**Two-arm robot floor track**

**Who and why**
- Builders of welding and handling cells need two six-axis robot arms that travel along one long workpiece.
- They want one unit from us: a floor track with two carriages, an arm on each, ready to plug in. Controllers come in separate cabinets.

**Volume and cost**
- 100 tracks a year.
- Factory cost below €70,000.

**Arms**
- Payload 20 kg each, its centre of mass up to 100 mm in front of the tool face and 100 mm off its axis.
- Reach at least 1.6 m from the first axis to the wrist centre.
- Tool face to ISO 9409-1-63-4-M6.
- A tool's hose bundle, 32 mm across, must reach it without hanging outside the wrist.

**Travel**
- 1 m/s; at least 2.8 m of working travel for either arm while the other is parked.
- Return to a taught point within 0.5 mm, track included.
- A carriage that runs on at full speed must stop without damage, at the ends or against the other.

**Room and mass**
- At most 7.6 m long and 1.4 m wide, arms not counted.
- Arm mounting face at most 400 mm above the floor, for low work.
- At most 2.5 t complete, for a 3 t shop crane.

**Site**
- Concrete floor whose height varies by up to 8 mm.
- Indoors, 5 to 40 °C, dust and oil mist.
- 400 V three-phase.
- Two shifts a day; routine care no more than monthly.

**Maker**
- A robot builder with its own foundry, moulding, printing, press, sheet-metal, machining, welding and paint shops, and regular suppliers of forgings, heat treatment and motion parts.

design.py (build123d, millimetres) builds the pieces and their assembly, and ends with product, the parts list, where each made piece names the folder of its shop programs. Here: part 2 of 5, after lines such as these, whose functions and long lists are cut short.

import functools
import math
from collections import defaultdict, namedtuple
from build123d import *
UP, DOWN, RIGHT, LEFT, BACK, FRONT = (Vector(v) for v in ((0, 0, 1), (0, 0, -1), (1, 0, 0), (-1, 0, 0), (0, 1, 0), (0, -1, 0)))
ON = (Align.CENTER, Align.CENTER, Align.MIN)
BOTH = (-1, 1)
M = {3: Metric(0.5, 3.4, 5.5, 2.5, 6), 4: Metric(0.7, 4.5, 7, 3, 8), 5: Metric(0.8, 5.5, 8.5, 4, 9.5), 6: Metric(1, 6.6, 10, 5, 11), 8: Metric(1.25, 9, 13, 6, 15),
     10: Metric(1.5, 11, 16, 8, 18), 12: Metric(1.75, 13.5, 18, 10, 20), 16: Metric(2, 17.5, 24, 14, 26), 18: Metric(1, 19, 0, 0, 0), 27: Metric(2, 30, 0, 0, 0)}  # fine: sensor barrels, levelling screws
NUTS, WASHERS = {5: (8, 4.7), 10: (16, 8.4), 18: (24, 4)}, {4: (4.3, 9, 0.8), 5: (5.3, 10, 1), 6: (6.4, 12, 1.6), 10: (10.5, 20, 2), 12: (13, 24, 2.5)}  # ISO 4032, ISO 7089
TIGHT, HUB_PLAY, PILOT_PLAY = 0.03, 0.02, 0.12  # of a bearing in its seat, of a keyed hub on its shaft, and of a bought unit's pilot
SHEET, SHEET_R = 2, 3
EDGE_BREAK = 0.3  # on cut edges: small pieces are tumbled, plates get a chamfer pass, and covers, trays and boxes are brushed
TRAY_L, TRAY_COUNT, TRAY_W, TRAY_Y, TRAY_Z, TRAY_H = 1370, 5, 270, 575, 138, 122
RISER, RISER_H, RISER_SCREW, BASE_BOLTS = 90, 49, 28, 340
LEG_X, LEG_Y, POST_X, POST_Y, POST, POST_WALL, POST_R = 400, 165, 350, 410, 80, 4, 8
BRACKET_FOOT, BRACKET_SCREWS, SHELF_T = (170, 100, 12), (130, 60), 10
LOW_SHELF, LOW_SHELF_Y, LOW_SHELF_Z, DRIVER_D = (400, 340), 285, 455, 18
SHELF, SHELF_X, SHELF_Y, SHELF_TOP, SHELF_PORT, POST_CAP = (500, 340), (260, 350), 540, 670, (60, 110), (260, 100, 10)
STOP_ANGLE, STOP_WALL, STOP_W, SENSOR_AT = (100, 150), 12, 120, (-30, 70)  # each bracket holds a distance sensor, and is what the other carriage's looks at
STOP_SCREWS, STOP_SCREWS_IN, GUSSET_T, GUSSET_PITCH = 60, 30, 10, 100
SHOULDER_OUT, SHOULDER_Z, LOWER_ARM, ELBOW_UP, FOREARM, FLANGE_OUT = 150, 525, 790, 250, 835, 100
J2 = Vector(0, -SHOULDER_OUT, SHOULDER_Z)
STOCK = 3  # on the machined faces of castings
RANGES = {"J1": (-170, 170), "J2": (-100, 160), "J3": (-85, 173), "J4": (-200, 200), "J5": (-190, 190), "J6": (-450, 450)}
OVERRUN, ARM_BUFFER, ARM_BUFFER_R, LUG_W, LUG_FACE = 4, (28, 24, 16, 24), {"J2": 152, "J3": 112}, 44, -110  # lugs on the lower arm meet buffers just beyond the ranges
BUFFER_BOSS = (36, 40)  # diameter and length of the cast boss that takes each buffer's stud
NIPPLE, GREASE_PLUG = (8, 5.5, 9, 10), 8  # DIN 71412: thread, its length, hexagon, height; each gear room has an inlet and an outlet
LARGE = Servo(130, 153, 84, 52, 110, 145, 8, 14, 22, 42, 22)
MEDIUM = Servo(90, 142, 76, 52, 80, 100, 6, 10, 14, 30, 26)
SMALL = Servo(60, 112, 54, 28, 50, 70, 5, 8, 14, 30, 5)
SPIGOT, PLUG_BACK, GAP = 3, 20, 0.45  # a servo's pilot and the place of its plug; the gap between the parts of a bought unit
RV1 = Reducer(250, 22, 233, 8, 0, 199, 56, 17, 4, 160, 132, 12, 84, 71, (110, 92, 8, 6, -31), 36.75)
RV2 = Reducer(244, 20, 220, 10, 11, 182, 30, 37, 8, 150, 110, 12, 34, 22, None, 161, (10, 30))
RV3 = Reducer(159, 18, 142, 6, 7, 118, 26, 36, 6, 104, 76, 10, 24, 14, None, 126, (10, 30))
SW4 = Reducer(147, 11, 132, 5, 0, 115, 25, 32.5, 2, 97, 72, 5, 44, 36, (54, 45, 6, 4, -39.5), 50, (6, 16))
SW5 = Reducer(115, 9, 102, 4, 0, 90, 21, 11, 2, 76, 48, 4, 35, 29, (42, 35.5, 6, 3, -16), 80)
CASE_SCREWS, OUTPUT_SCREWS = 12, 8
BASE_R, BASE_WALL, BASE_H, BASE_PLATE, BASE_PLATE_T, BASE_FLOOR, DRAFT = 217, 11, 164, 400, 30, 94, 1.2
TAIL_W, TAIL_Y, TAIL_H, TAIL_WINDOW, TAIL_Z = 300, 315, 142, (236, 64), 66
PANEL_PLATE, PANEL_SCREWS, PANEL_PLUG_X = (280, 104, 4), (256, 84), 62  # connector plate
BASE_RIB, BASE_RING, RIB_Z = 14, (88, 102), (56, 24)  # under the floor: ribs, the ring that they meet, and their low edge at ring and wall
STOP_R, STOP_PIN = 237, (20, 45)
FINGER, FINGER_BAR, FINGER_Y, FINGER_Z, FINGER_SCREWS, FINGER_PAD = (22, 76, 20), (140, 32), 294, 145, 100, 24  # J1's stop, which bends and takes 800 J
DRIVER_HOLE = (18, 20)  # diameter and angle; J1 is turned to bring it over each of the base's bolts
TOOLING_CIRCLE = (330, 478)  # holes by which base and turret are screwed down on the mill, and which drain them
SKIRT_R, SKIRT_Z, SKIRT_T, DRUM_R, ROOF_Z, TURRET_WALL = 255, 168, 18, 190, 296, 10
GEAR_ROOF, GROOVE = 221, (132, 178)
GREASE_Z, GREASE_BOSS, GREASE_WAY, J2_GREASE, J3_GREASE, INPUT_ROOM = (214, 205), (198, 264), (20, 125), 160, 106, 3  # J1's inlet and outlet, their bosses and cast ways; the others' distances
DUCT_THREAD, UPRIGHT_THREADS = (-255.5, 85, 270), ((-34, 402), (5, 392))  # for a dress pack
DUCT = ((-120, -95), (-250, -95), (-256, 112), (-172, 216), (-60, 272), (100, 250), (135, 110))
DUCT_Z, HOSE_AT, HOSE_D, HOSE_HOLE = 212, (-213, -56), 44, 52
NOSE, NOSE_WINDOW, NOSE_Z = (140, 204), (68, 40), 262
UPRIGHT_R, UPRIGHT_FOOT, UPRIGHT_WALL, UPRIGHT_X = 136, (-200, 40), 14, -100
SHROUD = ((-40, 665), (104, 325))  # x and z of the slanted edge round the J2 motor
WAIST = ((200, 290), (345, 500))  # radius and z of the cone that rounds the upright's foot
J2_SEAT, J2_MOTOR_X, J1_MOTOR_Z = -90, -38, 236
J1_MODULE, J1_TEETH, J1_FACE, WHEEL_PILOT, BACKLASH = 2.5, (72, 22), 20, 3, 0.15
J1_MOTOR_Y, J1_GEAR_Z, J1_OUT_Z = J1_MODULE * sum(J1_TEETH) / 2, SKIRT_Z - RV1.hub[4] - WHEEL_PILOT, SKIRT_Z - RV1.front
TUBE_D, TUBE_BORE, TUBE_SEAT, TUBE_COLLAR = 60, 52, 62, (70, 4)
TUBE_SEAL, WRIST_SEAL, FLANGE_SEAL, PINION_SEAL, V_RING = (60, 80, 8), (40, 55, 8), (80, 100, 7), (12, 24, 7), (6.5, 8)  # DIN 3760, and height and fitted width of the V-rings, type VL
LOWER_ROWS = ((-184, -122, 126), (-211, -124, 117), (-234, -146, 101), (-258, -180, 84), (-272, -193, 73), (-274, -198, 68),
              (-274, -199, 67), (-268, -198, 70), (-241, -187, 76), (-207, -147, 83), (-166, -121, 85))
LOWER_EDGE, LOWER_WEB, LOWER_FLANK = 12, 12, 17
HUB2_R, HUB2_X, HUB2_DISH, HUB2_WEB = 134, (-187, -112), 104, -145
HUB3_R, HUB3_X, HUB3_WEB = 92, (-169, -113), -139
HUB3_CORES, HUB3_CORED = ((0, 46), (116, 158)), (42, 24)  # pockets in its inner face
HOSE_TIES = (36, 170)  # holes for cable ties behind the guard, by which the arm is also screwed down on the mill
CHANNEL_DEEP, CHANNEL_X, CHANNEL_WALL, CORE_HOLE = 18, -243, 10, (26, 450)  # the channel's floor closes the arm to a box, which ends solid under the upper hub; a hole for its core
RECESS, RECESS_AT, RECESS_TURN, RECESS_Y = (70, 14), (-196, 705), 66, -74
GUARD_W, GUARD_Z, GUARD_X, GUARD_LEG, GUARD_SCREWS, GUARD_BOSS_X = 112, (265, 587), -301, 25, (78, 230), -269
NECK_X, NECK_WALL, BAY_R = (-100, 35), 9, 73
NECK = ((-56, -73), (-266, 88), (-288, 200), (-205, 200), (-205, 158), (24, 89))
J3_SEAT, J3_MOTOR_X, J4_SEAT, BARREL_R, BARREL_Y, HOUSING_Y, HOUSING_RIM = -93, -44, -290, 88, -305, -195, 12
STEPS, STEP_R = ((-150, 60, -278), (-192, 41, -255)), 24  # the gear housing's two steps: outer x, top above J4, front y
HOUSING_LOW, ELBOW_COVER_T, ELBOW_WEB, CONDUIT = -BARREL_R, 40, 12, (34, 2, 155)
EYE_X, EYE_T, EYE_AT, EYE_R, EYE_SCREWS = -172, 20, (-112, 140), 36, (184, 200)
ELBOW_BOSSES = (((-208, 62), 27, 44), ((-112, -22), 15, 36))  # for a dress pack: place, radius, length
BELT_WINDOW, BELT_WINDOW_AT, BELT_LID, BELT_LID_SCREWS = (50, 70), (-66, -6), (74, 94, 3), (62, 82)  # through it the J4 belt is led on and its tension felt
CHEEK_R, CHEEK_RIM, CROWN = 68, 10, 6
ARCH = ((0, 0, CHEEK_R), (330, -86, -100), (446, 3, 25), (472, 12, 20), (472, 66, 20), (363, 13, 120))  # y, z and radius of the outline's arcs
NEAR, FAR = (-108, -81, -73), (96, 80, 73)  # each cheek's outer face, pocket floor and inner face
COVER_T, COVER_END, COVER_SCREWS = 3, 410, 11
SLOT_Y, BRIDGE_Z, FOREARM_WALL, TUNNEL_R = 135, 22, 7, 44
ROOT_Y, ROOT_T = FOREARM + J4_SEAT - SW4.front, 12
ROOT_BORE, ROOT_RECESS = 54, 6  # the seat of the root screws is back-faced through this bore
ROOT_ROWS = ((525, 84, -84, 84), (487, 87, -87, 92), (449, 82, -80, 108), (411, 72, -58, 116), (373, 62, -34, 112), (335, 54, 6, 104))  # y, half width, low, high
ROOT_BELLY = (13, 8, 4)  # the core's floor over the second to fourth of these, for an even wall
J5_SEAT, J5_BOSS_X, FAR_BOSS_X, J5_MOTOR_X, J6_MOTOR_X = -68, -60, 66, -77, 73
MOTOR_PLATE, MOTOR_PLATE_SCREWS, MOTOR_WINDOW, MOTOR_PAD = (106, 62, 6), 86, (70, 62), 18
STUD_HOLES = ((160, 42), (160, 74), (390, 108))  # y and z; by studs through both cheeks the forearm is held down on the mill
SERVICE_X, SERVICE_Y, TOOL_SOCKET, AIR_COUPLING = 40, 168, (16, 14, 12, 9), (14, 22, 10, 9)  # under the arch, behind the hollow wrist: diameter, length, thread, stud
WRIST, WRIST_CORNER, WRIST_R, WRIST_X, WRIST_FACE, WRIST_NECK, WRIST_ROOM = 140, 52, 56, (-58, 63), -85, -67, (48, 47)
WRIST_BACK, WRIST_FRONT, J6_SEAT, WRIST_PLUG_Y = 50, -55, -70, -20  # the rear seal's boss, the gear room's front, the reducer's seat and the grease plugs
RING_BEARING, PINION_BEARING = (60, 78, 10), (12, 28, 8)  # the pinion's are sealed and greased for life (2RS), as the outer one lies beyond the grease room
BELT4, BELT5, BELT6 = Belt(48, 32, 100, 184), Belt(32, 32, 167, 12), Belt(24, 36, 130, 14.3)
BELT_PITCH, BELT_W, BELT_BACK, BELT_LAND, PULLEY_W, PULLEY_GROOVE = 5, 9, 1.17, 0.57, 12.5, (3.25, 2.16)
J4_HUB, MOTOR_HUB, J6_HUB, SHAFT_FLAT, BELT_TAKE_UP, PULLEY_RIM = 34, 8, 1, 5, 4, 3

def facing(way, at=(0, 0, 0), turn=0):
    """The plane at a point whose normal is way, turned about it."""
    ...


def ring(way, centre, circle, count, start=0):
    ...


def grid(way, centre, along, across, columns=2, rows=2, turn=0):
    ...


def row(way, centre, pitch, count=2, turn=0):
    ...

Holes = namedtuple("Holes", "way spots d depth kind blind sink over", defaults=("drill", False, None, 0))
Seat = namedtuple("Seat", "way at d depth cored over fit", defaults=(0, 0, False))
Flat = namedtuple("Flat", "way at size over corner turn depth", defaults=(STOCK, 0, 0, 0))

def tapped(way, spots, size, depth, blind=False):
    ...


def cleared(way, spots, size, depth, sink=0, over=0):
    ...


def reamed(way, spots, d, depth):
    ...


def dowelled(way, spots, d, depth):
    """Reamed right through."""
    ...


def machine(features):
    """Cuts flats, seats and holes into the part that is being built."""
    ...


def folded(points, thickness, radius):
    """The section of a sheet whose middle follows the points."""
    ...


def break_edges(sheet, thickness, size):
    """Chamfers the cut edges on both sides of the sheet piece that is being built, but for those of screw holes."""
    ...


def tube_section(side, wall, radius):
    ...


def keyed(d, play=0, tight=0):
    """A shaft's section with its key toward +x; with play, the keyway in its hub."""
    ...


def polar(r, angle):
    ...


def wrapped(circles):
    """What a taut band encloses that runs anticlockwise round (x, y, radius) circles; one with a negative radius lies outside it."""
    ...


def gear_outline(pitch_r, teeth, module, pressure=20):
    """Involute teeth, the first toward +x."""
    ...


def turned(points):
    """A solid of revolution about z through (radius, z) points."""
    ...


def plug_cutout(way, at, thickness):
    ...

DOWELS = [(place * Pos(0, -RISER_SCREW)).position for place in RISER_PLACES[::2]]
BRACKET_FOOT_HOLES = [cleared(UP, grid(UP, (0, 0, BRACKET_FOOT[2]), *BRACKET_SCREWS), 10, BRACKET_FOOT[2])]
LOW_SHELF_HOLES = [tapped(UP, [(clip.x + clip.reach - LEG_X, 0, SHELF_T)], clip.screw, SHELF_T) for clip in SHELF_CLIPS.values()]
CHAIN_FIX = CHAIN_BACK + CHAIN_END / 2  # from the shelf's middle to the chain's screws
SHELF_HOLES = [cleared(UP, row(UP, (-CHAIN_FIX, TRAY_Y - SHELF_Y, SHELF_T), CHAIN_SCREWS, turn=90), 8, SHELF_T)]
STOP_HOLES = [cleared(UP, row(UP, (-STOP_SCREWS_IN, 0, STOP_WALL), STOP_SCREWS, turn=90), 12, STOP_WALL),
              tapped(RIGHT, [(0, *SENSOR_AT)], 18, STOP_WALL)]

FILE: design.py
def make_bracket_foot():
    with BuildPart() as foot:
        with BuildSketch():
            RectangleRounded(*BRACKET_FOOT[:2], 6)
        extrude(amount=BRACKET_FOOT[2])
        machine(BRACKET_FOOT_HOLES)
    return foot.part


def make_bracket_tube(length):
    with BuildPart() as tube:
        extrude(tube_section(POST, POST_WALL, POST_R), length)
    return tube.part


def make_low_shelf(edge=EDGE_BREAK):
    with BuildPart() as shelf:
        with BuildSketch():
            RectangleRounded(*LOW_SHELF, 8)
            with Locations(*grid(UP, (0, LEG_Y - LOW_SHELF_Y), *BRACKET_SCREWS)):  # let a driver reach the foot's screws
                Circle(DRIVER_D / 2, mode=Mode.SUBTRACT)
        extrude(amount=SHELF_T)
        machine(LOW_SHELF_HOLES)
        break_edges(shelf, SHELF_T, edge)
    return shelf.part


def make_post_cap():
    with BuildPart() as cap:
        with BuildSketch():
            RectangleRounded(*POST_CAP[:2], 8)
        extrude(amount=POST_CAP[2])
    return cap.part


def make_chain_shelf():
    with BuildPart() as shelf:
        with BuildSketch():
            RectangleRounded(*SHELF, 8)
            with Locations((-CHAIN_FIX, TRAY_Y - SHELF_Y)):  # the cables leave downward
                RectangleRounded(*SHELF_PORT, 15, mode=Mode.SUBTRACT)
        extrude(amount=SHELF_T)
        machine(SHELF_HOLES)
    return shelf.part


def make_stop_bracket():
    with BuildPart() as bracket:
        with BuildSketch(Plane.XZ):
            Rectangle(STOP_ANGLE[0], STOP_WALL, align=(Align.MAX, Align.MIN))
            Rectangle(STOP_WALL, STOP_ANGLE[1], align=(Align.MAX, Align.MIN))
        extrude(amount=STOP_W / 2, both=True)
        machine(STOP_HOLES)
    return bracket.part


def make_stop_gusset():
    foot, high = (leg - STOP_WALL for leg in STOP_ANGLE)
    with BuildPart() as gusset:
        with BuildSketch():
            Polygon((GUSSET_T, 0), (foot, 0), (foot, GUSSET_T), (GUSSET_T, high), (0, high), (0, GUSSET_T), align=None)
        extrude(amount=GUSSET_T)
    return gusset.part


# ---------------------------------------------------------------- arm pieces
def case_ring(unit, way, at):
    return ring(way, at, unit.circle, CASE_SCREWS, 180 / CASE_SCREWS)


def output_ring(unit, way, at):
    return ring(way, at, unit.out_circle, OUTPUT_SCREWS, 180 / OUTPUT_SCREWS)


def dowel_hole(unit, way, at):
    """In the output or in the link on it, between two of the screws."""
    d, length = unit.dowel
    return reamed(way, ring(way, at, unit.out_circle, 1), d, length / 2 + 1)


def buffer_spots(axis, x, centre, lug):
    """Where the arm's lug, which points lug degrees forward of upright, comes to at each end of its overrun."""
    r = ARM_BUFFER_R[axis]
    beyond = OVERRUN + math.degrees(math.asin((LUG_W + ARM_BUFFER[0]) / 2 / r))
    return [centre + Vector(x, *polar(r, 90 + lug + limit + s * beyond)) for s, limit in zip(BOTH, RANGES[axis])]


def motor_ring(servo, way, at, turn=0):
    return ring(way, at, servo.circle, 4, 45 + turn)


def belt_centres(belt):
    """The distance between the pulleys that the belt's length gives."""
    spare = (belt.teeth - (belt.driven + belt.motor) / 2) * BELT_PITCH
    step = (belt.driven - belt.motor) * BELT_PITCH / math.pi
    return (spare + math.sqrt(spare ** 2 - 2 * step ** 2)) / 4


J1_PAD_Z = J1_OUT_Z + RV1.pilot
BASE_TOOLING = cleared(UP, ring(UP, (0, 0, J1_OUT_Z - 4), TOOLING_CIRCLE[0], 4, 22.5), 6, J1_OUT_Z - 4 - BASE_FLOOR)
BASE_CUTS = {
    "sole": Flat(DOWN, (0, (TAIL_Y - BASE_R) / 2, 0), (2 * BASE_R + 10, BASE_R + TAIL_Y + 20)),
    "screw face": Seat(DOWN, (0, 0, BASE_FLOOR), RV1.out + 10, 0, TUBE_SEAT - 8, STOCK),
    "dowel": reamed(DOWN, DOWELS[:1], 10, 16),
    "dowel slot": Flat(DOWN, DOWELS[1], (13, 10.02), 0, 5, -math.degrees(math.atan2(DOWELS[0].Y, DOWELS[0].X)), 16),  # points at the first dowel
    "pad": Seat(UP, (0, 0, J1_PAD_Z), RV1.out + 30, 0, TUBE_SEAT - 8, STOCK),
    "pilot": Seat(UP, (0, 0, J1_PAD_Z), RV1.out, RV1.pilot, TUBE_SEAT - 8, fit=True),
    "tube": Seat(UP, (0, 0, J1_OUT_Z), TUBE_SEAT, J1_OUT_Z - BASE_FLOOR + 0.5, TUBE_SEAT - 10, fit=True),
    "output": cleared(UP, output_ring(RV1, UP, (0, 0, J1_OUT_Z)), RV1.out_bolt, J1_OUT_Z - BASE_FLOOR),
    "bolts": cleared(UP, grid(UP, (0, 0, BASE_PLATE_T), BASE_BOLTS, BASE_BOLTS), 16, BASE_PLATE_T, 15),
    "finger seat": Flat(UP, (0, FINGER_Y, FINGER_Z), (FINGER_BAR[0] + 22, FINGER_BAR[1] + 16), STOCK, 11),
    "finger": tapped(UP, row(UP, (0, FINGER_Y, FINGER_Z), FINGER_SCREWS), 12, FINGER_PAD),
    "tail": Flat(BACK, (0, TAIL_Y, TAIL_H / 2), (TAIL_W + 10, TAIL_H + 10), 5),
    "panel": tapped(BACK, grid(BACK, (0, TAIL_Y, TAIL_Z), *PANEL_SCREWS), 6, 10, True)}


@functools.cache
def base_casting():
    lean = math.tan(math.radians(DRAFT))
    with BuildPart(mode=Mode.PRIVATE) as base:
        with Locations((0, 0, -STOCK)):
            Cone(BASE_R, BASE_R - (BASE_H + STOCK) * lean, BASE_H + STOCK, align=ON)
        with BuildSketch(Plane.XY.offset(-STOCK)):
            RectangleRounded(BASE_PLATE, BASE_PLATE, 14)
        extrude(amount=BASE_PLATE_T + STOCK, taper=DRAFT)
        with BuildSketch(Plane.XY.offset(-STOCK)):  # the tail, for the connectors
            with Locations((0, TAIL_Y + 5)):
                RectangleRounded(TAIL_W, TAIL_Y, 10, align=(Align.CENTER, Align.MAX))
        extrude(amount=TAIL_H + STOCK, taper=DRAFT)
        inner = BASE_R - BASE_WALL
        add(turned([(0, -STOCK), (inner, -STOCK), (inner - 3, BASE_FLOOR - 6), (inner - 9, BASE_FLOOR), (RV1.out / 2 + 4, BASE_FLOOR),
                    (RV1.out / 2 + 1, BASE_FLOOR - STOCK), (0, BASE_FLOOR - STOCK)]), mode=Mode.SUBTRACT)
        add(turned([(0, BASE_H), (inner - 3, BASE_H), (inner - 5, J1_OUT_Z + 2), (inner - 11, J1_OUT_Z - 4), (RV1.out / 2 + 22, J1_OUT_Z - 4),
                    (RV1.out / 2 + 13, J1_PAD_Z), (RV1.out / 2 + 11, J1_PAD_Z + STOCK), (0, J1_PAD_Z + STOCK)]), mode=Mode.SUBTRACT)
        add(sleeve(*(2 * r for r in BASE_RING), RIB_Z[0], BASE_FLOOR))
        for angle in range(135, 406, 45):  # none toward the tail
            with BuildSketch(Plane.XZ.rotated((0, 0, angle))):
                Polygon((BASE_RING[1] - 2, RIB_Z[0]), (inner + 2, RIB_Z[1]), (inner + 2, BASE_FLOOR), (BASE_RING[1] - 2, BASE_FLOOR), align=None)
            extrude(amount=BASE_RIB / 2, both=True)
        with BuildSketch(Plane.XY.offset(-STOCK)):  # the tail's room, and the cable way from it
            with Locations((0, TAIL_Y + 2 - BASE_WALL)):
                RectangleRounded(TAIL_WINDOW[0] + 8, TAIL_Y - BASE_WALL - BASE_R, 12, align=(Align.CENTER, Align.MAX))
        extrude(amount=TAIL_H - BASE_WALL + STOCK, taper=DRAFT, mode=Mode.SUBTRACT)
        with BuildSketch(Plane.XY.offset(-STOCK)):
            with Locations((0, BASE_R - 20)):
                RectangleRounded(TAIL_WINDOW[0] - 36, 110, 12)
        extrude(amount=BASE_FLOOR - 8, taper=DRAFT, mode=Mode.SUBTRACT)
        with BuildSketch(Plane.XY.offset(FINGER_Z - FINGER_PAD)):  # bosses of J1's stop
            with Locations(*row(UP, (0, FINGER_Y), FINGER_SCREWS)):
                Circle(FINGER_BAR[1] / 2)
        extrude(amount=FINGER_PAD + STOCK)
        machine([Flat(BACK, (0, TAIL_Y, TAIL_Z), TAIL_WINDOW, 5, 12, depth=BASE_WALL + 3)])
        with Locations((0, 0, BASE_FLOOR - STOCK)):
            Cone(TUBE_SEAT / 2 - 4, TUBE_SEAT / 2 - 5, J1_PAD_Z - BASE_FLOOR + 2 * STOCK, align=ON, mode=Mode.SUBTRACT)
    return base.part


def make_base():
    with BuildPart() as base:
        add(base_casting())
        machine([BASE_TOOLING, *BASE_CUTS.values()])
    return base.part


FINGER_HOLES = cleared(UP, row(UP, (0, 0, FINGER[2]), FINGER_SCREWS), 12, FINGER[2])


def make_stop_finger():
    """Its stem points at the arm's axis, into the path of the pin under the turret."""
    wide, long, thick = FINGER
    with BuildPart() as finger:
        with BuildSketch() as outline:
            Rectangle(*FINGER_BAR)
            Rectangle(wide, long, align=(Align.CENTER, Align.MAX))
            fillet(outline.vertices(), 6)
        extrude(amount=thick)
        machine([FINGER_HOLES])
    return finger.part


def make_connector_plate():
    with BuildPart() as plate:
        with BuildSketch():
            RectangleRounded(*PANEL_PLATE[:2], 6)
        extrude(amount=PANEL_PLATE[2])
        machine([cleared(UP, grid(UP, (0, 0, PANEL_PLATE[2]), *PANEL_SCREWS), 6, PANEL_PLATE[2])])
        for s in BOTH:
            machine(plug_cutout(UP, (s * PANEL_PLUG_X, 0, PANEL_PLATE[2]), PANEL_PLATE[2]))
    return plate.part


TUBE_TOP = GEAR_ROOF + TURRET_WALL + 5 - BASE_FLOOR
TUBE_PROFILE = [(TUBE_BORE / 2 + 1, -TUBE_COLLAR[1]), (TUBE_COLLAR[0] / 2, -TUBE_COLLAR[1]), (TUBE_COLLAR[0] / 2, 0), (TUBE_SEAT / 2 + 0.04, 0),  # 0.08 tight in the base
                (TUBE_SEAT / 2 + 0.04, J1_OUT_Z - BASE_FLOOR - 2), (TUBE_D / 2, J1_OUT_Z - BASE_FLOOR + 1), (TUBE_D / 2, TUBE_TOP - 3), (TUBE_D / 2 - 1, TUBE_TOP),
                (TUBE_BORE / 2 + 1, TUBE_TOP), (TUBE_BORE / 2, TUBE_TOP - 1), (TUBE_BORE / 2, 1 - TUBE_COLLAR[1])]


def make_cable_tube():
    with BuildPart() as tube:
        add(turned(TUBE_PROFILE))
    return tube.part


J1_MOTOR_AT, J2_MOTOR_AT = Vector(0, J1_MOTOR_Y, J1_MOTOR_Z), J2 + RIGHT * J2_MOTOR_X
TURRET_TOOLING = cleared(DOWN, [(*polar(TOOLING_CIRCLE[1] / 2, angle), SKIRT_Z) for angle in (-140, -45, 35)], 6, SKIRT_T + 5)
J2_BUFFERS = buffer_spots("J2", UPRIGHT_X + 1, J2, 0)
J1_GREASE = {RIGHT: Vector(GREASE_BOSS[0], 0, GREASE_Z[0]), BACK: Vector(0, GREASE_BOSS[1], GREASE_Z[1])}  # in at the side, out behind the pinion
TURRET_PORTS = [*(holes for (way, spot), room in zip(J1_GREASE.items(), (GREASE_WAY[1], GROOVE[1]))
                  for holes in (tapped(way, [spot], NIPPLE[0], 12, True), Holes(way, [spot], 6.8, spot.dot(way) - room))), tapped(LEFT, [DUCT_THREAD], 10, TURRET_WALL + 1)]
J1_MOTOR_SCREWS = motor_ring(LARGE, UP, J1_MOTOR_AT)
J2_WALL = J2_MOTOR_X - J2_SEAT - RV2.back - INPUT_ROOM
TURRET_CUTS = {
    "J1 seat": Seat(DOWN, (0, 0, SKIRT_Z), 2 * GROOVE[0] + 4, 0, RV1.body - 6, STOCK),
    "J1 bore": Seat(DOWN, (0, 0, SKIRT_Z), RV1.body, RV1.back + 2, RV1.body - 6, fit=True),
    "seal": Seat(DOWN, (0, 0, GEAR_ROOF), TUBE_SEAL[1], TUBE_SEAL[2], TUBE_D + 8, fit=True),
    "J1 case": tapped(DOWN, case_ring(RV1, DOWN, (0, 0, SKIRT_Z)), RV1.bolt, 16, True),
    "stop": dowelled(DOWN, [(0, -STOP_R, SKIRT_Z)], STOP_PIN[0], SKIRT_T + 6),
    "driver hole": Holes(DOWN, [Vector(*polar(BASE_BOLTS / math.sqrt(2), DRIVER_HOLE[1]), SKIRT_Z)], DRIVER_HOLE[0], SKIRT_T + 6),
    "J1 motor face": Flat(UP, J1_MOTOR_AT, (LARGE.square + 6, LARGE.square + 6), STOCK, 12),
    "J1 motor pilot": Seat(UP, J1_MOTOR_AT, LARGE.pilot, 6, 72, fit=True),
    "J1 motor, rear": tapped(UP, J1_MOTOR_SCREWS[:2], LARGE.bolt, J1_MOTOR_Z - GEAR_ROOF, True),
    "J1 motor, front": tapped(UP, J1_MOTOR_SCREWS[2:], LARGE.bolt, J1_MOTOR_Z - GEAR_ROOF),
    "J2 seat": Seat(LEFT, J2 + RIGHT * UPRIGHT_X, RV2.flange + 2, J2_SEAT - UPRIGHT_X, RV2.body - 6),
    "J2 bore": Seat(LEFT, J2 + RIGHT * J2_SEAT, RV2.body, RV2.back + INPUT_ROOM, LARGE.pilot - 6, fit=True),
    "J2 motor pilot": Seat(LEFT, J2 + RIGHT * (J2_SEAT + RV2.back + INPUT_ROOM), LARGE.pilot, J2_MOTOR_X - J2_SEAT - RV2.back + STOCK, LARGE.pilot - 6, fit=True),
    "J2 case": tapped(LEFT, case_ring(RV2, LEFT, J2 + RIGHT * J2_SEAT), RV2.bolt, 19, True),
    "J2 motor face": Flat(RIGHT, J2_MOTOR_AT, (LARGE.square + 6, LARGE.square + 6), STOCK, 12),
    "J2 motor": tapped(RIGHT, motor_ring(LARGE, RIGHT, J2_MOTOR_AT), LARGE.bolt, J2_WALL),
    "J2 grease": tapped(RIGHT, row(RIGHT, J2_MOTOR_AT + LEFT * 2, J2_GREASE), NIPPLE[0], J2_WALL - 2),
    **{f"buffer seat {k}": Seat(LEFT, spot, ARM_BUFFER[0] + 4, 0, 0, 1) for k, spot in enumerate(J2_BUFFERS, 1)},
    "buffers": tapped(LEFT, J2_BUFFERS, ARM_BUFFER[2], ARM_BUFFER[3] + 3, True),
    "dress pack": tapped(LEFT, [(UPRIGHT_X, y, z) for y, z in UPRIGHT_THREADS], 8, 12, True)}


def upright(wall, x0):
    """The shoulder's upright from x0 on, or with wall the bay inside it."""
    low = WAIST[0][1] - wall
    with BuildPart(mode=Mode.PRIVATE) as body:
        with BuildSketch(Plane.YZ.offset(x0)):
            with BuildLine():
                r, centre = UPRIGHT_R - wall, Vector(J2.Y, J2.Z)
                front, rear = centre + Vector(polar(r, 200)), centre + Vector(polar(r, 13))
                ThreePointArc(rear, centre + Vector(0, r), front)
                Polyline(front, (UPRIGHT_FOOT[0] + wall, low), (UPRIGHT_FOOT[1] - wall, low), rear)
            make_face()
        extrude(amount=SKIRT_R, dir=RIGHT)
        (r0, z0), (r1, z1) = WAIST
        add(turned([(0, low), (r0 - 1.8 * wall, low), (r1 - 1.2 * wall, z1), (r1, 2 * z1), (0, 2 * z1)]), mode=Mode.INTERSECT)
        if not wall:
            (xa, za), (xb, zb) = SHROUD
            with BuildSketch(Plane.XZ) as side:
                Polygon((x0, low), (xb, low), (xb, zb), (xa + 62, za - 125), (xa, za), (x0, za), align=None)
                fillet(side.vertices().sort_by_distance((xa + 62, za - 125))[0], 400)
            extrude(amount=2 * SKIRT_R, both=True, mode=Mode.INTERSECT)
    return body.part


def duct_outline(wall):
    with BuildSketch(mode=Mode.PRIVATE) as outline:
        Polygon(*DUCT[::-1], align=None)
        fillet([outline.vertices().sort_by_distance(p)[0] for p in DUCT[3:5]], 180)
        fillet([outline.vertices().sort_by_distance(p)[0] for p in (*DUCT[1:3], DUCT[5])], 20)
        if wall:
            offset(amount=-wall)
    return outline.sketch

@functools.cache
def turret_casting():
    floor, ceiling = GEAR_ROOF + TURRET_WALL, ROOF_Z - TURRET_WALL
    with BuildPart(mode=Mode.PRIVATE) as turret:
        with BuildSketch(Plane.XZ) as section:  # skirt, drum and roof
            corners = [(SKIRT_R, SKIRT_Z + SKIRT_T), (DRUM_R, SKIRT_Z + SKIRT_T + 12), (DRUM_R, ceiling - 8), (DRUM_R + 14, ceiling), (DRUM_R + 14, ROOF_Z)]
            Polygon((0, SKIRT_Z - STOCK), (GROOVE[0], SKIRT_Z - STOCK), (GROOVE[0], SKIRT_Z), (SKIRT_R, SKIRT_Z), *corners, (0, ROOF_Z), align=None)
            for corner, radius in zip(corners, (8, 12, 8, 3, 5)):
                fillet(section.vertices().sort_by_distance(corner)[0], radius)
        revolve(axis=Axis.Z)
        with BuildPart() as duct:  # leads the harness round to the lower arm
            extrude(Plane.XY.offset(DUCT_Z) * duct_outline(0), ROOF_Z + 2 - DUCT_Z, dir=UP)
            fillet(duct.faces().sort_by(Axis.Z)[-1].edges(), 6)
        with BuildSketch(Plane.XY.offset(SKIRT_Z + SKIRT_T)):  # the nose round the front window
            RectangleRounded(NOSE[0], 2 * NOSE[1] + 4, 14)
        extrude(amount=ROOF_Z + 5 - SKIRT_Z - SKIRT_T)
        add(upright(0, UPRIGHT_X))
        with BuildSketch(Plane.XZ.offset(-25)):  # gusset under the shoulder
            Polygon((UPRIGHT_X - 36, ceiling), (UPRIGHT_X + 8, ceiling), (UPRIGHT_X + 8, 378), (UPRIGHT_X - 36, ROOF_Z + 8), align=None)
        extrude(amount=165)
        for at, size in (((UPRIGHT_X + 17, J2.Y, J2.Z + UPRIGHT_R - 10), (30, 50, 44)),  # zero mark of J2
                         ((-168, -112, SKIRT_Z + SKIRT_T), (28, 26, 50)), ((132, -152, ceiling + 2), (44, 30, 12))):  # bosses for a dress pack
            with BuildSketch(Plane.XY.offset(at[2])):
                with Locations(at[:2]):
                    RectangleRounded(*size[:2], 6)
            extrude(amount=size[2])
        # cable room under the roof, with a web below the upright
        with BuildSketch(Plane.XY.offset(floor)):
            Circle(DRUM_R - TURRET_WALL - 2)
            add(duct_outline(TURRET_WALL))
            with Locations((UPRIGHT_X + 10, -125)):
                RectangleRounded(20, 150, 8, mode=Mode.SUBTRACT)
        extrude(amount=ceiling - floor, mode=Mode.SUBTRACT)
        with BuildPart(mode=Mode.SUBTRACT):  # the J2 motor's bay, with a low wall at its mouth
            add(upright(UPRIGHT_WALL, J2_MOTOR_X - 2))
            with Locations((SHROUD[1][0] - UPRIGHT_WALL, 0, SHROUD[1][1] + 10)):
                Box(100, 1000, 100, align=(Align.MIN, Align.CENTER, Align.MAX), mode=Mode.SUBTRACT)
        with BuildPart(mode=Mode.SUBTRACT):  # thins the upright below the reducer
            add(upright(UPRIGHT_WALL + 2, UPRIGHT_X + 22))
            with Locations((-60, 0, J2.Z - UPRIGHT_R - 100)):
                Box(50, 1000, 200, mode=Mode.INTERSECT)
        for way, spot in J1_GREASE.items():
            with Locations(facing(-way, spot).location):
                Cylinder(GREASE_WAY[0] / 2, spot.dot(way) - DRUM_R + 4, align=ON)
        with Locations(*[facing(RIGHT, spot).location for spot in J2_BUFFERS]):
            Cylinder(BUFFER_BOSS[0] / 2, BUFFER_BOSS[1], align=ON)
        with Locations(J1_MOTOR_AT + DOWN * 10, facing(RIGHT, J2_MOTOR_AT + LEFT * 10).location):  # motor pads
            Box(LARGE.square + 4, LARGE.square + 4, 10 + STOCK, align=ON)
        machine([Flat(UP, J1_MOTOR_AT + UP * STOCK, (LARGE.square + 14, LARGE.square + 14), 70, 14),
                 Flat(FRONT, (0, -NOSE[1] - 2, NOSE_Z), NOSE_WINDOW, 0, 9, depth=40),
                 Seat(UP, (*HOSE_AT, ROOF_Z + 2), HOSE_HOLE, TURRET_WALL + 4),
                 # rooms of the reducers and gears
                 Seat(DOWN, (0, 0, SKIRT_Z), RV1.body - 6, GEAR_ROOF - SKIRT_Z, over=STOCK),
                 Seat(DOWN, (0, 0, GEAR_ROOF), TUBE_D + 8, TURRET_WALL + 1),
                 Seat(UP, J1_MOTOR_AT, 72, J1_MOTOR_Z - J1_GEAR_Z + 4, over=STOCK),
                 Seat(LEFT, J2 + RIGHT * UPRIGHT_X, RV2.body - 6, J2_SEAT - UPRIGHT_X + RV2.back - 2),
                 Seat(RIGHT, J2_MOTOR_AT, LARGE.pilot - 6, 20, over=STOCK)])
        with BuildSketch(Plane.XY.offset(SKIRT_Z - STOCK)):  # lightening groove
            Circle(GROOVE[1])
            Circle(GROOVE[0] + 3, mode=Mode.SUBTRACT)
            Rectangle(LARGE.square + 20, SKIRT_R, align=(Align.CENTER, Align.MIN), mode=Mode.SUBTRACT)
            Rectangle(SKIRT_R, GREASE_WAY[0], align=(Align.MIN, Align.CENTER), mode=Mode.SUBTRACT)  # a rib for the grease inlet
        extrude(amount=GEAR_ROOF - SKIRT_Z + STOCK, mode=Mode.SUBTRACT)
        with Locations((0, 0, GEAR_ROOF)):
            Box(GREASE_WAY[1], GREASE_WAY[0], 2 * (GEAR_ROOF - GREASE_Z[0]), align=(Align.MIN, Align.CENTER, Align.MAX), mode=Mode.SUBTRACT)
        with Locations((0, J1_MOTOR_Y, GREASE_Z[1])):
            Box(GREASE_WAY[0], GROOVE[1] - J1_MOTOR_Y, 12, align=(Align.CENTER, Align.MIN, Align.CENTER), mode=Mode.SUBTRACT)
    return turret.part


def make_turret():
    with BuildPart() as turret:
        add(turret_casting())
        machine([TURRET_TOOLING, *TURRET_CUTS.values(), *TURRET_PORTS])
    return turret.part


WHEEL_R, J1_PINION_R = (J1_MODULE * teeth / 2 for teeth in J1_TEETH)
WHEEL_BORE, WHEEL_WEB, PINION_HUB = RV1.bore + 3, 14, (40, 10)
WHEEL_RECESS = [(78, J1_FACE), (64, WHEEL_WEB)]
PINION_SET_SCREW = tapped(RIGHT, [(PINION_HUB[0] / 2, 0, J1_FACE + 2 + PINION_HUB[1] / 2)], 5, 7)  # bears on the key
WHEEL_HOLES = [cleared(UP, ring(UP, (0, 0, WHEEL_WEB), *RV1.hub[1:3]), RV1.hub[3], WHEEL_WEB)]


def make_j1_wheel():
    # no machine here grinds teeth, so those of both gears stay as hobbed and hardened
    with BuildPart() as wheel:
        extrude(gear_outline(WHEEL_R, J1_TEETH[0], J1_MODULE), J1_FACE, dir=UP)
        Hole(WHEEL_BORE / 2)
        add(turned([(0, J1_FACE), *WHEEL_RECESS, (0, WHEEL_WEB)]), mode=Mode.SUBTRACT)
        machine([Seat(DOWN, (0, 0, 0), RV1.hub[0], WHEEL_PILOT), *WHEEL_HOLES])  # centred on the reducer's input
    return wheel.part


def make_j1_pinion():
    with BuildPart() as pinion:
        extrude(gear_outline(J1_PINION_R, J1_TEETH[1], J1_MODULE), J1_FACE + 2, dir=UP)
        Cylinder(PINION_HUB[0] / 2, J1_FACE + 2 + PINION_HUB[1], align=ON)
        extrude(keyed(LARGE.shaft, 0.3, -HUB_PLAY), J1_FACE + 2 + PINION_HUB[1], dir=UP, mode=Mode.SUBTRACT)
        machine([PINION_SET_SCREW])
    return pinion.part


J2_OUT_X, J3_OUT_X, GUARD_MID = J2_SEAT - RV2.front, J3_SEAT - RV3.front, sum(GUARD_Z) / 2
LOWER_TOOLING = cleared(LEFT, grid(LEFT, (CHANNEL_X, 0, GUARD_MID), *HOSE_TIES), 6, 52)
LOWER_CUTS = {
    "J2 face": Seat(RIGHT, (HUB2_X[1], 0, 0), 2 * HUB2_R + 4, 0, 0, STOCK),
    "J2 pilot": Seat(RIGHT, (HUB2_X[1], 0, 0), RV2.out, RV2.pilot, fit=True),
    "J2 output": cleared(RIGHT, output_ring(RV2, RIGHT, (J2_OUT_X, 0, 0)), RV2.out_bolt, J2_OUT_X - HUB2_WEB + STOCK),
    "J3 face": Seat(RIGHT, (HUB3_X[1], 0, LOWER_ARM), 2 * HUB3_R + 4, 0, 0, STOCK),
    "J3 pilot": Seat(RIGHT, (HUB3_X[1], 0, LOWER_ARM), RV3.out, RV3.pilot, fit=True),
    "J2 dowel": dowel_hole(RV2, RIGHT, (J2_OUT_X, 0, 0)),
    "J3 dowel": dowel_hole(RV3, RIGHT, (J3_OUT_X, 0, LOWER_ARM)),
    "J2 screw face": Seat(LEFT, (HUB2_WEB, 0, 0), RV2.out, 0, 0, STOCK),
    "J3 output": cleared(LEFT, output_ring(RV3, LEFT, (HUB3_WEB, 0, LOWER_ARM)), RV3.out_bolt, J3_OUT_X - HUB3_WEB, over=60)._replace(sink=(WASHERS[10][1] + 1, 0)),
    **{f"boss {k}": Seat(LEFT, p, 24, 0, 0, STOCK) for k, p in enumerate(grid(LEFT, (GUARD_BOSS_X, 0, GUARD_MID), *GUARD_SCREWS))},
    "guard": tapped(LEFT, grid(LEFT, (GUARD_BOSS_X, 0, GUARD_MID), *GUARD_SCREWS), 6, 16, True)}


def lower_loft(rows, first=0, corners=fillet, edge=LOWER_EDGE):
    with BuildPart(mode=Mode.PRIVATE) as body:
        for k, (outer, inner, half) in enumerate(rows, first):
            with BuildSketch(Plane.XY.offset(k * LOWER_ARM / (len(LOWER_ROWS) - 1))) as section:
                with Locations(((outer + inner) / 2, 0)):
                    Rectangle(inner - outer, 2 * half)
                corners(section.vertices(), edge)
        loft()
    return body.part


@functools.cache
def lower_arm_casting():
    with BuildPart(mode=Mode.PRIVATE) as arm:
        add(lower_loft(LOWER_ROWS))
        for radius, (outer, inner), z in ((HUB2_R, HUB2_X, 0), (HUB3_R, HUB3_X, LOWER_ARM)):
            with BuildPart() as hub:
                with Locations(facing(RIGHT, (outer, 0, z)).location):
                    Cylinder(radius, inner - outer + STOCK, align=ON)
                fillet(hub.faces().sort_by(Axis.X)[0].edges(), LOWER_EDGE - 2)
        for x0, x1, z0, z1 in ((-172, LUG_FACE, 120, 205), (-160, LUG_FACE, LOWER_ARM - 122, LOWER_ARM - 80), (-192, -143, LOWER_ARM - 142, LOWER_ARM - 100)):  # stop lugs and zero marks
            with BuildSketch(Plane.YZ.offset(x0)):
                with Locations((0, (z0 + z1) / 2)):
                    RectangleRounded(LUG_W, z1 - z0, 7)
            extrude(amount=x1 - x0)
        rooms = [(outer, max(outer + CHANNEL_DEEP, CHANNEL_X), min(inner - LOWER_WEB, HUB2_WEB - 1), half - LOWER_FLANK - 8 * (half > 100)) for outer, inner, half in LOWER_ROWS[:-1]]
        add(lower_loft([(outer - 30, floor, half) for outer, floor, _, half in rooms]), mode=Mode.SUBTRACT)  # the channel in which the hose lies
        add(lower_loft([(floor + CHANNEL_WALL, web, half) for _, floor, web, half in rooms[1:-1]], 1, chamfer, 5), mode=Mode.SUBTRACT)  # the box behind it
        machine([Seat(LEFT, (CHANNEL_X, 0, CORE_HOLE[1]), CORE_HOLE[0], 2.2 * CHANNEL_WALL)])
        with BuildPart(mode=Mode.SUBTRACT) as dish:
            with Locations(facing(LEFT, (HUB2_WEB - STOCK, 0, 0)).location):
                Cylinder(HUB2_DISH, 90, align=ON)
            fillet(dish.faces().sort_by(Axis.X)[-1].edges(), 18)
        for (bore, outside), deep in zip(HUB3_CORES, HUB3_CORED):
            with BuildPart(mode=Mode.SUBTRACT) as pocket:
                add(facing(LEFT, (HUB3_X[1] + STOCK, 0, LOWER_ARM)).location * sleeve(bore, outside, 0, deep + STOCK))
                fillet(pocket.faces().sort_by(Axis.X)[0].edges(), 5)
        with Locations(*[facing(LEFT, (CHANNEL_X + 6, p.Y, p.Z)).location for p in LOWER_CUTS["guard"].spots]):
            Cone(13, 11, CHANNEL_X + 6 - GUARD_BOSS_X + STOCK, align=ON)
        with BuildSketch(Plane.XZ.offset(-RECESS_Y)):  # recess in the front flank
            with Locations(RECESS_AT):
                SlotOverall(*RECESS, rotation=RECESS_TURN)
        extrude(amount=LOWER_FLANK, mode=Mode.SUBTRACT)
    return arm.part


def make_lower_arm():
    # too long for the mill, so its seats are bored on the router
    with BuildPart() as arm:
        add(lower_arm_casting())
        machine([LOWER_TOOLING, *LOWER_CUTS.values()])
    return arm.part


GUARD_FOLD = [(x, s * (GUARD_W - SHEET) / 2) for x, s in ((GUARD_LEG, -1), (SHEET / 2, -1), (SHEET / 2, 1), (GUARD_LEG, 1))]


def make_cable_guard(edge=EDGE_BREAK):
    with BuildPart() as guard:
        extrude(folded(GUARD_FOLD, SHEET, SHEET_R), (GUARD_Z[1] - GUARD_Z[0]) / 2, both=True)
        machine([cleared(LEFT, grid(LEFT, (0, 0, 0), *GUARD_SCREWS), 6, SHEET)])
        break_edges(guard, SHEET, edge)
    return guard.part


J4_AT = Vector(0, J4_SEAT, ELBOW_UP)
J4_MOTOR_XZ = polar(belt_centres(BELT4), BELT4.angle)
J4_MOTOR_AT = Vector(J4_MOTOR_XZ[0], ELBOW_WEB, J4_MOTOR_XZ[1])  # on the elbow cover
HOUSING_SCREWS = [polar(BARREL_R - HOUSING_RIM / 2, a) for a in (-45, 20, 90)] + [(-105, STEPS[0][1] - 6), (-165, STEPS[1][1] - 6), (-186, -62), (-95, HOUSING_LOW + 6)]
J3_WALL, J3_BUFFERS = J3_MOTOR_X - J3_SEAT - RV3.back - INPUT_ROOM, buffer_spots("J3", NECK_X[0] + 1, Vector(), 180)
ELBOW_CUTS = {
    "J3 seat": Seat(LEFT, (NECK_X[0], 0, 0), RV3.flange + 2, J3_SEAT - NECK_X[0], RV3.body - 6),
    "J3 bore": Seat(LEFT, (J3_SEAT, 0, 0), RV3.body, RV3.back + INPUT_ROOM, MEDIUM.pilot - 6, fit=True),
    "J3 motor pilot": Seat(LEFT, (J3_SEAT + RV3.back + INPUT_ROOM, 0, 0), MEDIUM.pilot, J3_MOTOR_X - J3_SEAT - RV3.back + STOCK, MEDIUM.pilot - 6, fit=True),
    "J3 case": tapped(LEFT, case_ring(RV3, LEFT, (J3_SEAT, 0, 0)), RV3.bolt, 16, True),
    "J3 motor face": Seat(RIGHT, (J3_MOTOR_X, 0, 0), 2 * BAY_R - 8, 0, MEDIUM.pilot - 6, STOCK),
    "J3 motor": tapped(RIGHT, motor_ring(MEDIUM, RIGHT, (J3_MOTOR_X, 0, 0)), MEDIUM.bolt, J3_WALL),
    "J3 grease": tapped(RIGHT, row(RIGHT, (J3_MOTOR_X, 0, 0), J3_GREASE), NIPPLE[0], J3_WALL),
    **{f"buffer seat {k}": Seat(LEFT, spot, ARM_BUFFER[0] + 4, 0, 0, 1) for k, spot in enumerate(J3_BUFFERS, 1)},
    "buffers": tapped(LEFT, J3_BUFFERS, ARM_BUFFER[2], ARM_BUFFER[3] + 3, True),
    "dress pack": tapped(LEFT, [(NECK_X[0] - 2, y, z) for (y, z), _, _ in ELBOW_BOSSES], 10, 16, True),
    "J4 seat": Seat(FRONT, (0, BARREL_Y, ELBOW_UP), SW4.flange + 3, J4_SEAT - BARREL_Y, SW4.body - 6),
    "J4 bore": Seat(FRONT, J4_AT, SW4.body, 25, SW4.body - 6, fit=True),
    "J4 case": tapped(FRONT, case_ring(SW4, FRONT, J4_AT), SW4.bolt, 12, True),
    "cover face": Flat(BACK, (-52, HOUSING_Y, ELBOW_UP + 10), (310, 202), STOCK, 10),
    "cover": tapped(BACK, [(x, HOUSING_Y, ELBOW_UP + z) for x, z in HOUSING_SCREWS], 5, 14, True)}


def housing_outline(inset=0, steps=STEPS, barrel=True):
    """The J4 gear housing across its axis."""
    with BuildSketch(mode=Mode.PRIVATE) as outline:
        if barrel:
            Circle(BARREL_R - inset)
        for outer, top, _ in steps:
            with Locations((outer + inset, HOUSING_LOW + inset)):
                RectangleRounded(-outer - 2 * inset + STEP_R, top - HOUSING_LOW - 2 * inset, STEP_R - inset, align=Align.MIN)
    return outline.sketch


def neck(wall):
    with BuildPart(mode=Mode.PRIVATE) as body:
        with BuildSketch(Plane.YZ.offset(NECK_X[0] + wall)) as side:
            with BuildLine():
                low, high = (Vector(p).normalized() * HUB3_R for p in (NECK[0], NECK[-1]))
                Polyline(low, *NECK[1:-1], high)
                ThreePointArc(high, (HUB3_R, 0), low)
            make_face()
            for corner, radius in ((NECK[1], 70), (NECK[4], 20)):
                fillet(side.vertices().sort_by_distance(corner)[0], radius)
            if wall:
                offset(amount=-wall)
        extrude(amount=NECK_X[1] - NECK_X[0] - 2 * wall, dir=RIGHT)
        if not wall:
            fillet(body.faces().sort_by(Axis.X)[-1].edges(), 14)
            fillet(body.faces().sort_by(Axis.X)[0].edges(), 6)
    return body.part


@functools.cache
def elbow_casting():
    rear = facing(FRONT, (0, HOUSING_Y + STOCK, ELBOW_UP))
    with BuildPart(mode=Mode.PRIVATE) as elbow:
        add(neck(0))
        for steps, barrel, front in (((), True, BARREL_Y), (STEPS[:1], False, STEPS[0][2]), (STEPS[1:], False, STEPS[1][2])):
            with BuildPart() as block:
                extrude(rear * housing_outline(0, steps, barrel), HOUSING_Y + STOCK - front, dir=FRONT)
                fillet(block.faces().sort_by(Axis.Y)[0].edges(), 7 if barrel else 14)
        with BuildPart(mode=Mode.SUBTRACT):  # hollow neck
            add(neck(NECK_WALL))
            for x, radius in ((J3_SEAT + 24, HUB3_R - 4), (J3_MOTOR_X + STOCK, BAY_R - 5)):  # the reducer's seat, and the cup that carries the motor
                with Locations(facing(LEFT, (x, 0, 0)).location):
                    Cylinder(radius, 100, align=ON, mode=Mode.SUBTRACT)
        for (y, z), radius, length in ELBOW_BOSSES:
            with BuildPart() as boss:
                with Locations(facing(RIGHT, (NECK_X[0] - 2, y, z)).location):
                    Cylinder(radius, length, align=ON)
                fillet(boss.edges().filter_by(GeomType.CIRCLE), 6)
        with Locations(*[facing(RIGHT, spot + LEFT).location for spot in J3_BUFFERS]):
            Cylinder(BUFFER_BOSS[0] / 2, BUFFER_BOSS[1], align=ON)
        extrude(rear * housing_outline(HOUSING_RIM), HOUSING_Y + STOCK - STEPS[1][2] - NECK_WALL, dir=FRONT, mode=Mode.SUBTRACT)
        extrude(rear * housing_outline(HOUSING_RIM + 1, STEPS[:1]), HOUSING_Y + STOCK - J4_SEAT - 24, dir=FRONT, mode=Mode.SUBTRACT)
        machine([Seat(RIGHT, (NECK_X[1], 0, 0), 2 * BAY_R, NECK_X[1] - J3_MOTOR_X - STOCK),
                 Seat(LEFT, (NECK_X[0], 0, 0), RV3.body - 6, J3_SEAT - NECK_X[0] + RV3.back - 2),
                 Seat(RIGHT, (J3_MOTOR_X, 0, 0), MEDIUM.pilot - 6, 20, over=STOCK),
                 Seat(FRONT, (0, BARREL_Y, ELBOW_UP), SW4.body - 6, 50)])
    return elbow.part


def make_elbow():
    with BuildPart() as elbow:
        add(elbow_casting())
        machine(ELBOW_CUTS.values())
    return elbow.part


EYE_HOLES_AT = [(EYE_X + EYE_T / 2, ELBOW_COVER_T, z - ELBOW_UP) for z in EYE_SCREWS]
J4_MOTOR_NUTS = motor_ring(SMALL, FRONT, J4_MOTOR_AT + FRONT * ELBOW_WEB)
NUT_POCKET, SHAFT_WAY = (13 + BELT_TAKE_UP, 8.2, 5), 38
BELT_LID_AT = Vector(BELT_WINDOW_AT[0], ELBOW_COVER_T, BELT_WINDOW_AT[1])
ELBOW_COVER_CUTS = {  # the motor slides to tension its belt, on nuts that can't turn
    "motor bay": Flat(BACK, J4_MOTOR_AT, (SMALL.square + 6 + BELT_TAKE_UP, SMALL.square + 6), ELBOW_COVER_T - ELBOW_WEB, 7),
    "motor pilot": Flat(BACK, J4_MOTOR_AT, (SMALL.pilot + 0.1 + BELT_TAKE_UP, SMALL.pilot + 0.1), 0, SMALL.pilot / 2, depth=SPIGOT + 1),
    "hollow": Flat(FRONT, BELT_LID_AT + FRONT * ELBOW_COVER_T, (74, 104), 0, 14, depth=ELBOW_COVER_T - ELBOW_WEB),
    "window": Flat(BACK, BELT_LID_AT, BELT_WINDOW, 0, 11, depth=ELBOW_WEB + 0.5),
    "lid": tapped(BACK, grid(BACK, BELT_LID_AT, *BELT_LID_SCREWS), 4, ELBOW_WEB),
    "shaft": Seat(FRONT, J4_MOTOR_AT + FRONT * ELBOW_WEB, SHAFT_WAY, ELBOW_WEB - SPIGOT),
    **{f"nut {k}": Flat(FRONT, spot, NUT_POCKET[:2], 0, 3.2, depth=NUT_POCKET[2]) for k, spot in enumerate(J4_MOTOR_NUTS, 1)},
    **{f"slot {k}": Flat(FRONT, spot + BACK * NUT_POCKET[2], (M[5].clear + BELT_TAKE_UP, M[5].clear), 0, 2.7, depth=ELBOW_WEB - NUT_POCKET[2] + 0.5) for k, spot in enumerate(J4_MOTOR_NUTS, 1)},
    "conduit": Seat(BACK, (0, ELBOW_COVER_T, 0), CONDUIT[0] + 0.1, ELBOW_COVER_T + 0.5, fit=True),
    "screws": cleared(BACK, [(x, ELBOW_COVER_T, z) for x, z in HOUSING_SCREWS], 5, ELBOW_COVER_T, 6),
    "eye": tapped(BACK, EYE_HOLES_AT, 5, 14, True)}


def elbow_cover_outline():
    with BuildSketch(mode=Mode.PRIVATE) as outline:
        add(housing_outline())
        fillet([outline.vertices().sort_by_distance(corner)[0] for corner in ((STEPS[0][0], STEPS[1][1]), (-STEPS[0][1], STEPS[0][1]))], 10)
    return outline.sketch


def make_elbow_cover():
    with BuildPart() as lid:
        extrude(facing(FRONT) * elbow_cover_outline(), ELBOW_COVER_T, dir=BACK)
        machine(ELBOW_COVER_CUTS.values())
    return lid.part


def make_belt_lid():
    with BuildPart() as lid:
        with BuildSketch():
            RectangleRounded(*BELT_LID[:2], 6)
            with GridLocations(*BELT_LID_SCREWS, 2, 2):
                Circle(M[4].clear / 2, mode=Mode.SUBTRACT)
        extrude(amount=BELT_LID[2])
    return lid.part


def make_conduit():
    with BuildPart() as tube:
        Cylinder(CONDUIT[0] / 2, CONDUIT[2], align=ON)
        Hole(CONDUIT[0] / 2 - CONDUIT[1])
    return tube.part


EYE_Y, EYE_FOOT = HOUSING_Y + ELBOW_COVER_T, 16
EYE_HOLES = [cleared(RIGHT, [(EYE_Y + EYE_FOOT - EYE_AT[0], z - EYE_AT[1], EYE_T / 2) for z in EYE_SCREWS], 5, EYE_FOOT)]


def make_hose_eye():
    with BuildPart() as eye:
        with BuildSketch():
            with Locations((EYE_Y - EYE_AT[0], 0)):
                Rectangle(EYE_FOOT, EYE_SCREWS[1] + 8 - EYE_AT[1], align=Align.MIN)
            Circle(EYE_R)
            Circle(HOSE_HOLE / 2, mode=Mode.SUBTRACT)
        extrude(amount=EYE_T)
        machine(EYE_HOLES)
    return eye.part


def cheek_outline(grow=0, end=None):
    """The forearm from the side, in y and z; with end, only as far as that y."""
    with BuildSketch(mode=Mode.PRIVATE) as outline:
        add(wrapped([(y, z, radius + grow) for y, z, radius in ARCH]))
        if end:
            with Locations((end + grow, 0)):
                Rectangle(200, 400, align=(Align.MIN, Align.CENTER), mode=Mode.SUBTRACT)
    return outline.sketch


@functools.cache
def cover_screws():
    rim = cheek_outline(-CHEEK_RIM / 2, COVER_END).wire()
    return [(round(p.X, 1), round(p.Y, 1)) for p in (rim.position_at((k + 0.3) / COVER_SCREWS) for k in range(COVER_SCREWS))]


J5_MOTOR_AT = Vector(J5_MOTOR_X, *polar(belt_centres(BELT5), BELT5.angle))
J6_MOTOR_AT = Vector(J6_MOTOR_X, *polar(belt_centres(BELT6), BELT6.angle))
FOREARM_TOOLING = [cleared(way, [(cheek[1], y, z) for y, z in STUD_HOLES], 6, 12) for way, cheek in ((LEFT, NEAR), (RIGHT, FAR))]
SERVICE_THREADS = [tapped(DOWN, [(s * SERVICE_X, SERVICE_Y, BRIDGE_Z)], fitting[2], FOREARM_WALL - 1) for s, fitting in zip(BOTH[::-1], (TOOL_SOCKET, AIR_COUPLING))]


def forearm_cuts():
    cuts = {"root face": Seat(BACK, (0, ROOT_Y + SW4.pilot, 0), 190, 0, ROOT_BORE, STOCK),
            "root pilot": Seat(BACK, (0, ROOT_Y + SW4.pilot, 0), SW4.out, SW4.pilot, ROOT_BORE, fit=True),
            "root screw seat": Seat(FRONT, (0, ROOT_Y - ROOT_T, 0), 2 * TUNNEL_R, 0, ROOT_BORE, ROOT_RECESS),
            "root": cleared(BACK, output_ring(SW4, BACK, (0, ROOT_Y, 0)), SW4.out_bolt, ROOT_T),
            "root dowel": dowel_hole(SW4, BACK, (0, ROOT_Y, 0))}
    for name, way, cheek, motor, turn in (("near", LEFT, NEAR, J5_MOTOR_AT, -BELT5.angle), ("far", RIGHT, FAR, J6_MOTOR_AT, BELT6.angle)):
        cuts |= {f"{name} face": Flat(way, (cheek[0], 175, 35), (500, 220)),
                 f"{name} pad": Flat(way, motor, (MOTOR_PLATE[0] + 10, MOTOR_PLATE[1] + 4), abs(cheek[0] - motor.X), 8, turn),
                 f"{name} plate": tapped(way, row(way, motor, MOTOR_PLATE_SCREWS, turn=turn), 6, 12, True),
                 f"{name} cover": tapped(way, [(cheek[0], y, z) for y, z in cover_screws()], 4, 9, True)}
    return cuts | {"J5 seat": Seat(LEFT, (NEAR[0], 0, 0), SW5.flange + 1, J5_SEAT - NEAR[0], SW5.body - 6),
                   "J5 bore": Seat(LEFT, (J5_SEAT, 0, 0), SW5.body, J5_BOSS_X - J5_SEAT + 0.5, SW5.body - 6, fit=True),
                   "J5 case": tapped(LEFT, case_ring(SW5, LEFT, (J5_SEAT, 0, 0)), SW5.bolt, J5_BOSS_X - J5_SEAT),
                   "bearing": Seat(RIGHT, (FAR[1], 0, 0), RING_BEARING[1] - TIGHT, FAR[1] - FAR_BOSS_X + 0.5, RING_BEARING[1] - 6, fit=True),
                   "pulley room": Seat(RIGHT, (FAR[1], 0, 0), 2 * (CHEEK_R - CHEEK_RIM) - 6, 1.5, RING_BEARING[1], 1)}


@functools.cache
def forearm_casting():
    near, far = NEAR[0] - STOCK, FAR[0] + STOCK
    with BuildPart(mode=Mode.PRIVATE) as arm:
        loft([(Plane.YZ.offset(x) * cheek_outline(grow)).face() for x, grow in ((near, 0), ((near + far) / 2, CROWN), (far, 0))])
        with BuildSketch(Plane.XY):  # the shoulders, which narrow to the root
            for s, x in ((-1, near), (1, far)):
                Polygon(*[(x, COVER_END + 2), (s * 200, COVER_END + 2), (s * 200, ROOT_Y), (s * 66, ROOT_Y)][::s], align=None)
        extrude(amount=200, both=True, mode=Mode.SUBTRACT)
        with BuildSketch(Plane.YZ.offset(NEAR[2])) as gap:  # the fork, and the open way under the arch
            Polygon((-100, -100), (COVER_END, -100), (COVER_END, BRIDGE_Z), (SLOT_Y, BRIDGE_Z), (SLOT_Y, 200), (-100, 200), align=None)
            fillet(gap.vertices().sort_by_distance((SLOT_Y, BRIDGE_Z))[0], 12)
        extrude(amount=FAR[2] - NEAR[2], dir=RIGHT, mode=Mode.SUBTRACT)
        with BuildPart():
            for y, half, low, high in ROOT_ROWS:
                with BuildSketch(facing(FRONT, (0, y, (low + high) / 2))):
                    Ellipse(half, (high - low) / 2)
            loft()
        for way, cheek, x, radius in ((RIGHT, NEAR, J5_BOSS_X, SW5.flange / 2 + 1), (LEFT, FAR, FAR_BOSS_X, RING_BEARING[1] / 2 + 8)):  # bosses of the J5 reducer and the far bearing
            with Locations(facing(way, (cheek[2], 0, 0)).location):
                Cone(radius + 7, radius, abs(cheek[2] - x), align=ON)
        with BuildPart(mode=Mode.SUBTRACT):  # the motors' room in the arch
            extrude(Plane.YZ.offset(NEAR[2] + 2) * cheek_outline(2 - FOREARM_WALL), FAR[2] - NEAR[2] - 6, dir=RIGHT)
            with Locations((0, SLOT_Y + FOREARM_WALL, BRIDGE_Z + FOREARM_WALL - 1)):
                Box(200, ROOT_Y - SLOT_Y - 44, 200, align=(Align.CENTER, Align.MIN, Align.MIN), mode=Mode.INTERSECT)
        pocket = cheek_outline(-CHEEK_RIM, COVER_END)
        for way, cheek, motor, turn in ((LEFT, NEAR, J5_MOTOR_AT, -BELT5.angle), (RIGHT, FAR, J6_MOTOR_AT, BELT6.angle)):
            extrude(Plane.YZ.offset(cheek[1]) * pocket, 60, dir=way, mode=Mode.SUBTRACT)
            with BuildSketch(facing(way, motor - way * MOTOR_PAD, turn)):
                with GridLocations(MOTOR_PLATE_SCREWS + 4, 1, 2, 1):  # a pad each side of the motor
                    RectangleRounded(MOTOR_PLATE_SCREWS + 2 - MOTOR_WINDOW[0], MOTOR_PLATE[1] - 22, 5)
            extrude(amount=MOTOR_PAD + STOCK)
        with BuildPart(mode=Mode.SUBTRACT):  # the way from J4 to the wrist
            with Locations(facing(FRONT, (0, ROOT_Y - ROOT_T - ROOT_RECESS, 0)).location):
                Cylinder(TUNNEL_R, 200 - ROOT_RECESS, align=ON)
            with Locations((0, COVER_END + 20, BRIDGE_Z - 0.5)):
                Box(200, 200, 100, align=(Align.CENTER, Align.MAX, Align.MIN), mode=Mode.SUBTRACT)
        with BuildPart(mode=Mode.SUBTRACT):
            for (y, half, low, high), belly in zip(ROOT_ROWS[1:], ROOT_BELLY):
                floor, roof = low + belly, high - 19
                with BuildSketch(facing(FRONT, (0, y + 16, (floor + roof) / 2))):
                    Ellipse(half - 11, (roof - floor) / 2)
            loft()
        machine([Seat(BACK, (0, ROOT_Y, 0), ROOT_BORE, ROOT_T + ROOT_RECESS, over=6),
                 Flat(DOWN, (0, COVER_END - 60, 0), (2 * TUNNEL_R + 2, 102), 60, 10),  # the mouth of that way
                 Flat(FRONT, (0, SLOT_Y, 36), (50, 14), 0, 6, depth=FOREARM_WALL + 1),  # lets a driver reach the root screws
                 Flat(LEFT, J5_MOTOR_AT, MOTOR_WINDOW, J5_MOTOR_X - NEAR[1], 9, -BELT5.angle, MOTOR_PAD + 1),
                 Flat(RIGHT, J6_MOTOR_AT, MOTOR_WINDOW, FAR[1] - J6_MOTOR_X, 9, BELT6.angle, MOTOR_PAD + 1),
                 Seat(LEFT, (NEAR[1], 0, 0), SW5.body - 6, 30), Seat(RIGHT, (FAR[1], 0, 0), RING_BEARING[1] - 6, 16)])
    return arm.part


def make_forearm():
    with BuildPart() as arm:
        add(forearm_casting())
        machine([*FOREARM_TOOLING, *forearm_cuts().values(), *SERVICE_THREADS])
    return arm.part


def make_cheek_cover(edge=EDGE_BREAK):
    with BuildPart() as lid:
        with BuildSketch() as outline:
            add(cheek_outline(0, COVER_END))
            fillet(outline.vertices().group_by(Axis.X)[-1], 6)
            with Locations(*cover_screws()):
                Circle(M[4].clear / 2, mode=Mode.SUBTRACT)
        extrude(amount=COVER_T)
        break_edges(lid, COVER_T, edge)
    return lid.part


MOTOR_PLATE_TOP = (0, 0, MOTOR_PLATE[2])
MOTOR_PLATE_CUTS = [Seat(UP, MOTOR_PLATE_TOP, SMALL.pilot, MOTOR_PLATE[2] + 0.5, fit=True), tapped(UP, motor_ring(SMALL, UP, MOTOR_PLATE_TOP), SMALL.bolt, MOTOR_PLATE[2]),
                    *[Flat(UP, spot, (M[6].clear + BELT_TAKE_UP, M[6].clear), 0, 3.25, depth=MOTOR_PLATE[2] + 0.5) for spot in row(UP, MOTOR_PLATE_TOP, MOTOR_PLATE_SCREWS)]]  # slots tension the belt


def make_motor_plate():
    with BuildPart() as plate:
        with BuildSketch():
            RectangleRounded(*MOTOR_PLATE[:2], 7)
        extrude(amount=MOTOR_PLATE[2])
        machine(MOTOR_PLATE_CUTS)
    return plate.part


J5_OUT_X = J5_SEAT - SW5.thick + SW5.front
WRIST_PORTS = [tapped(way, [way * WRIST_R + BACK * WRIST_PLUG_Y], NIPPLE[0], WRIST_R - WRIST_ROOM[1]) for way in (UP, DOWN)]  # a nipple takes a plug's place for greasing
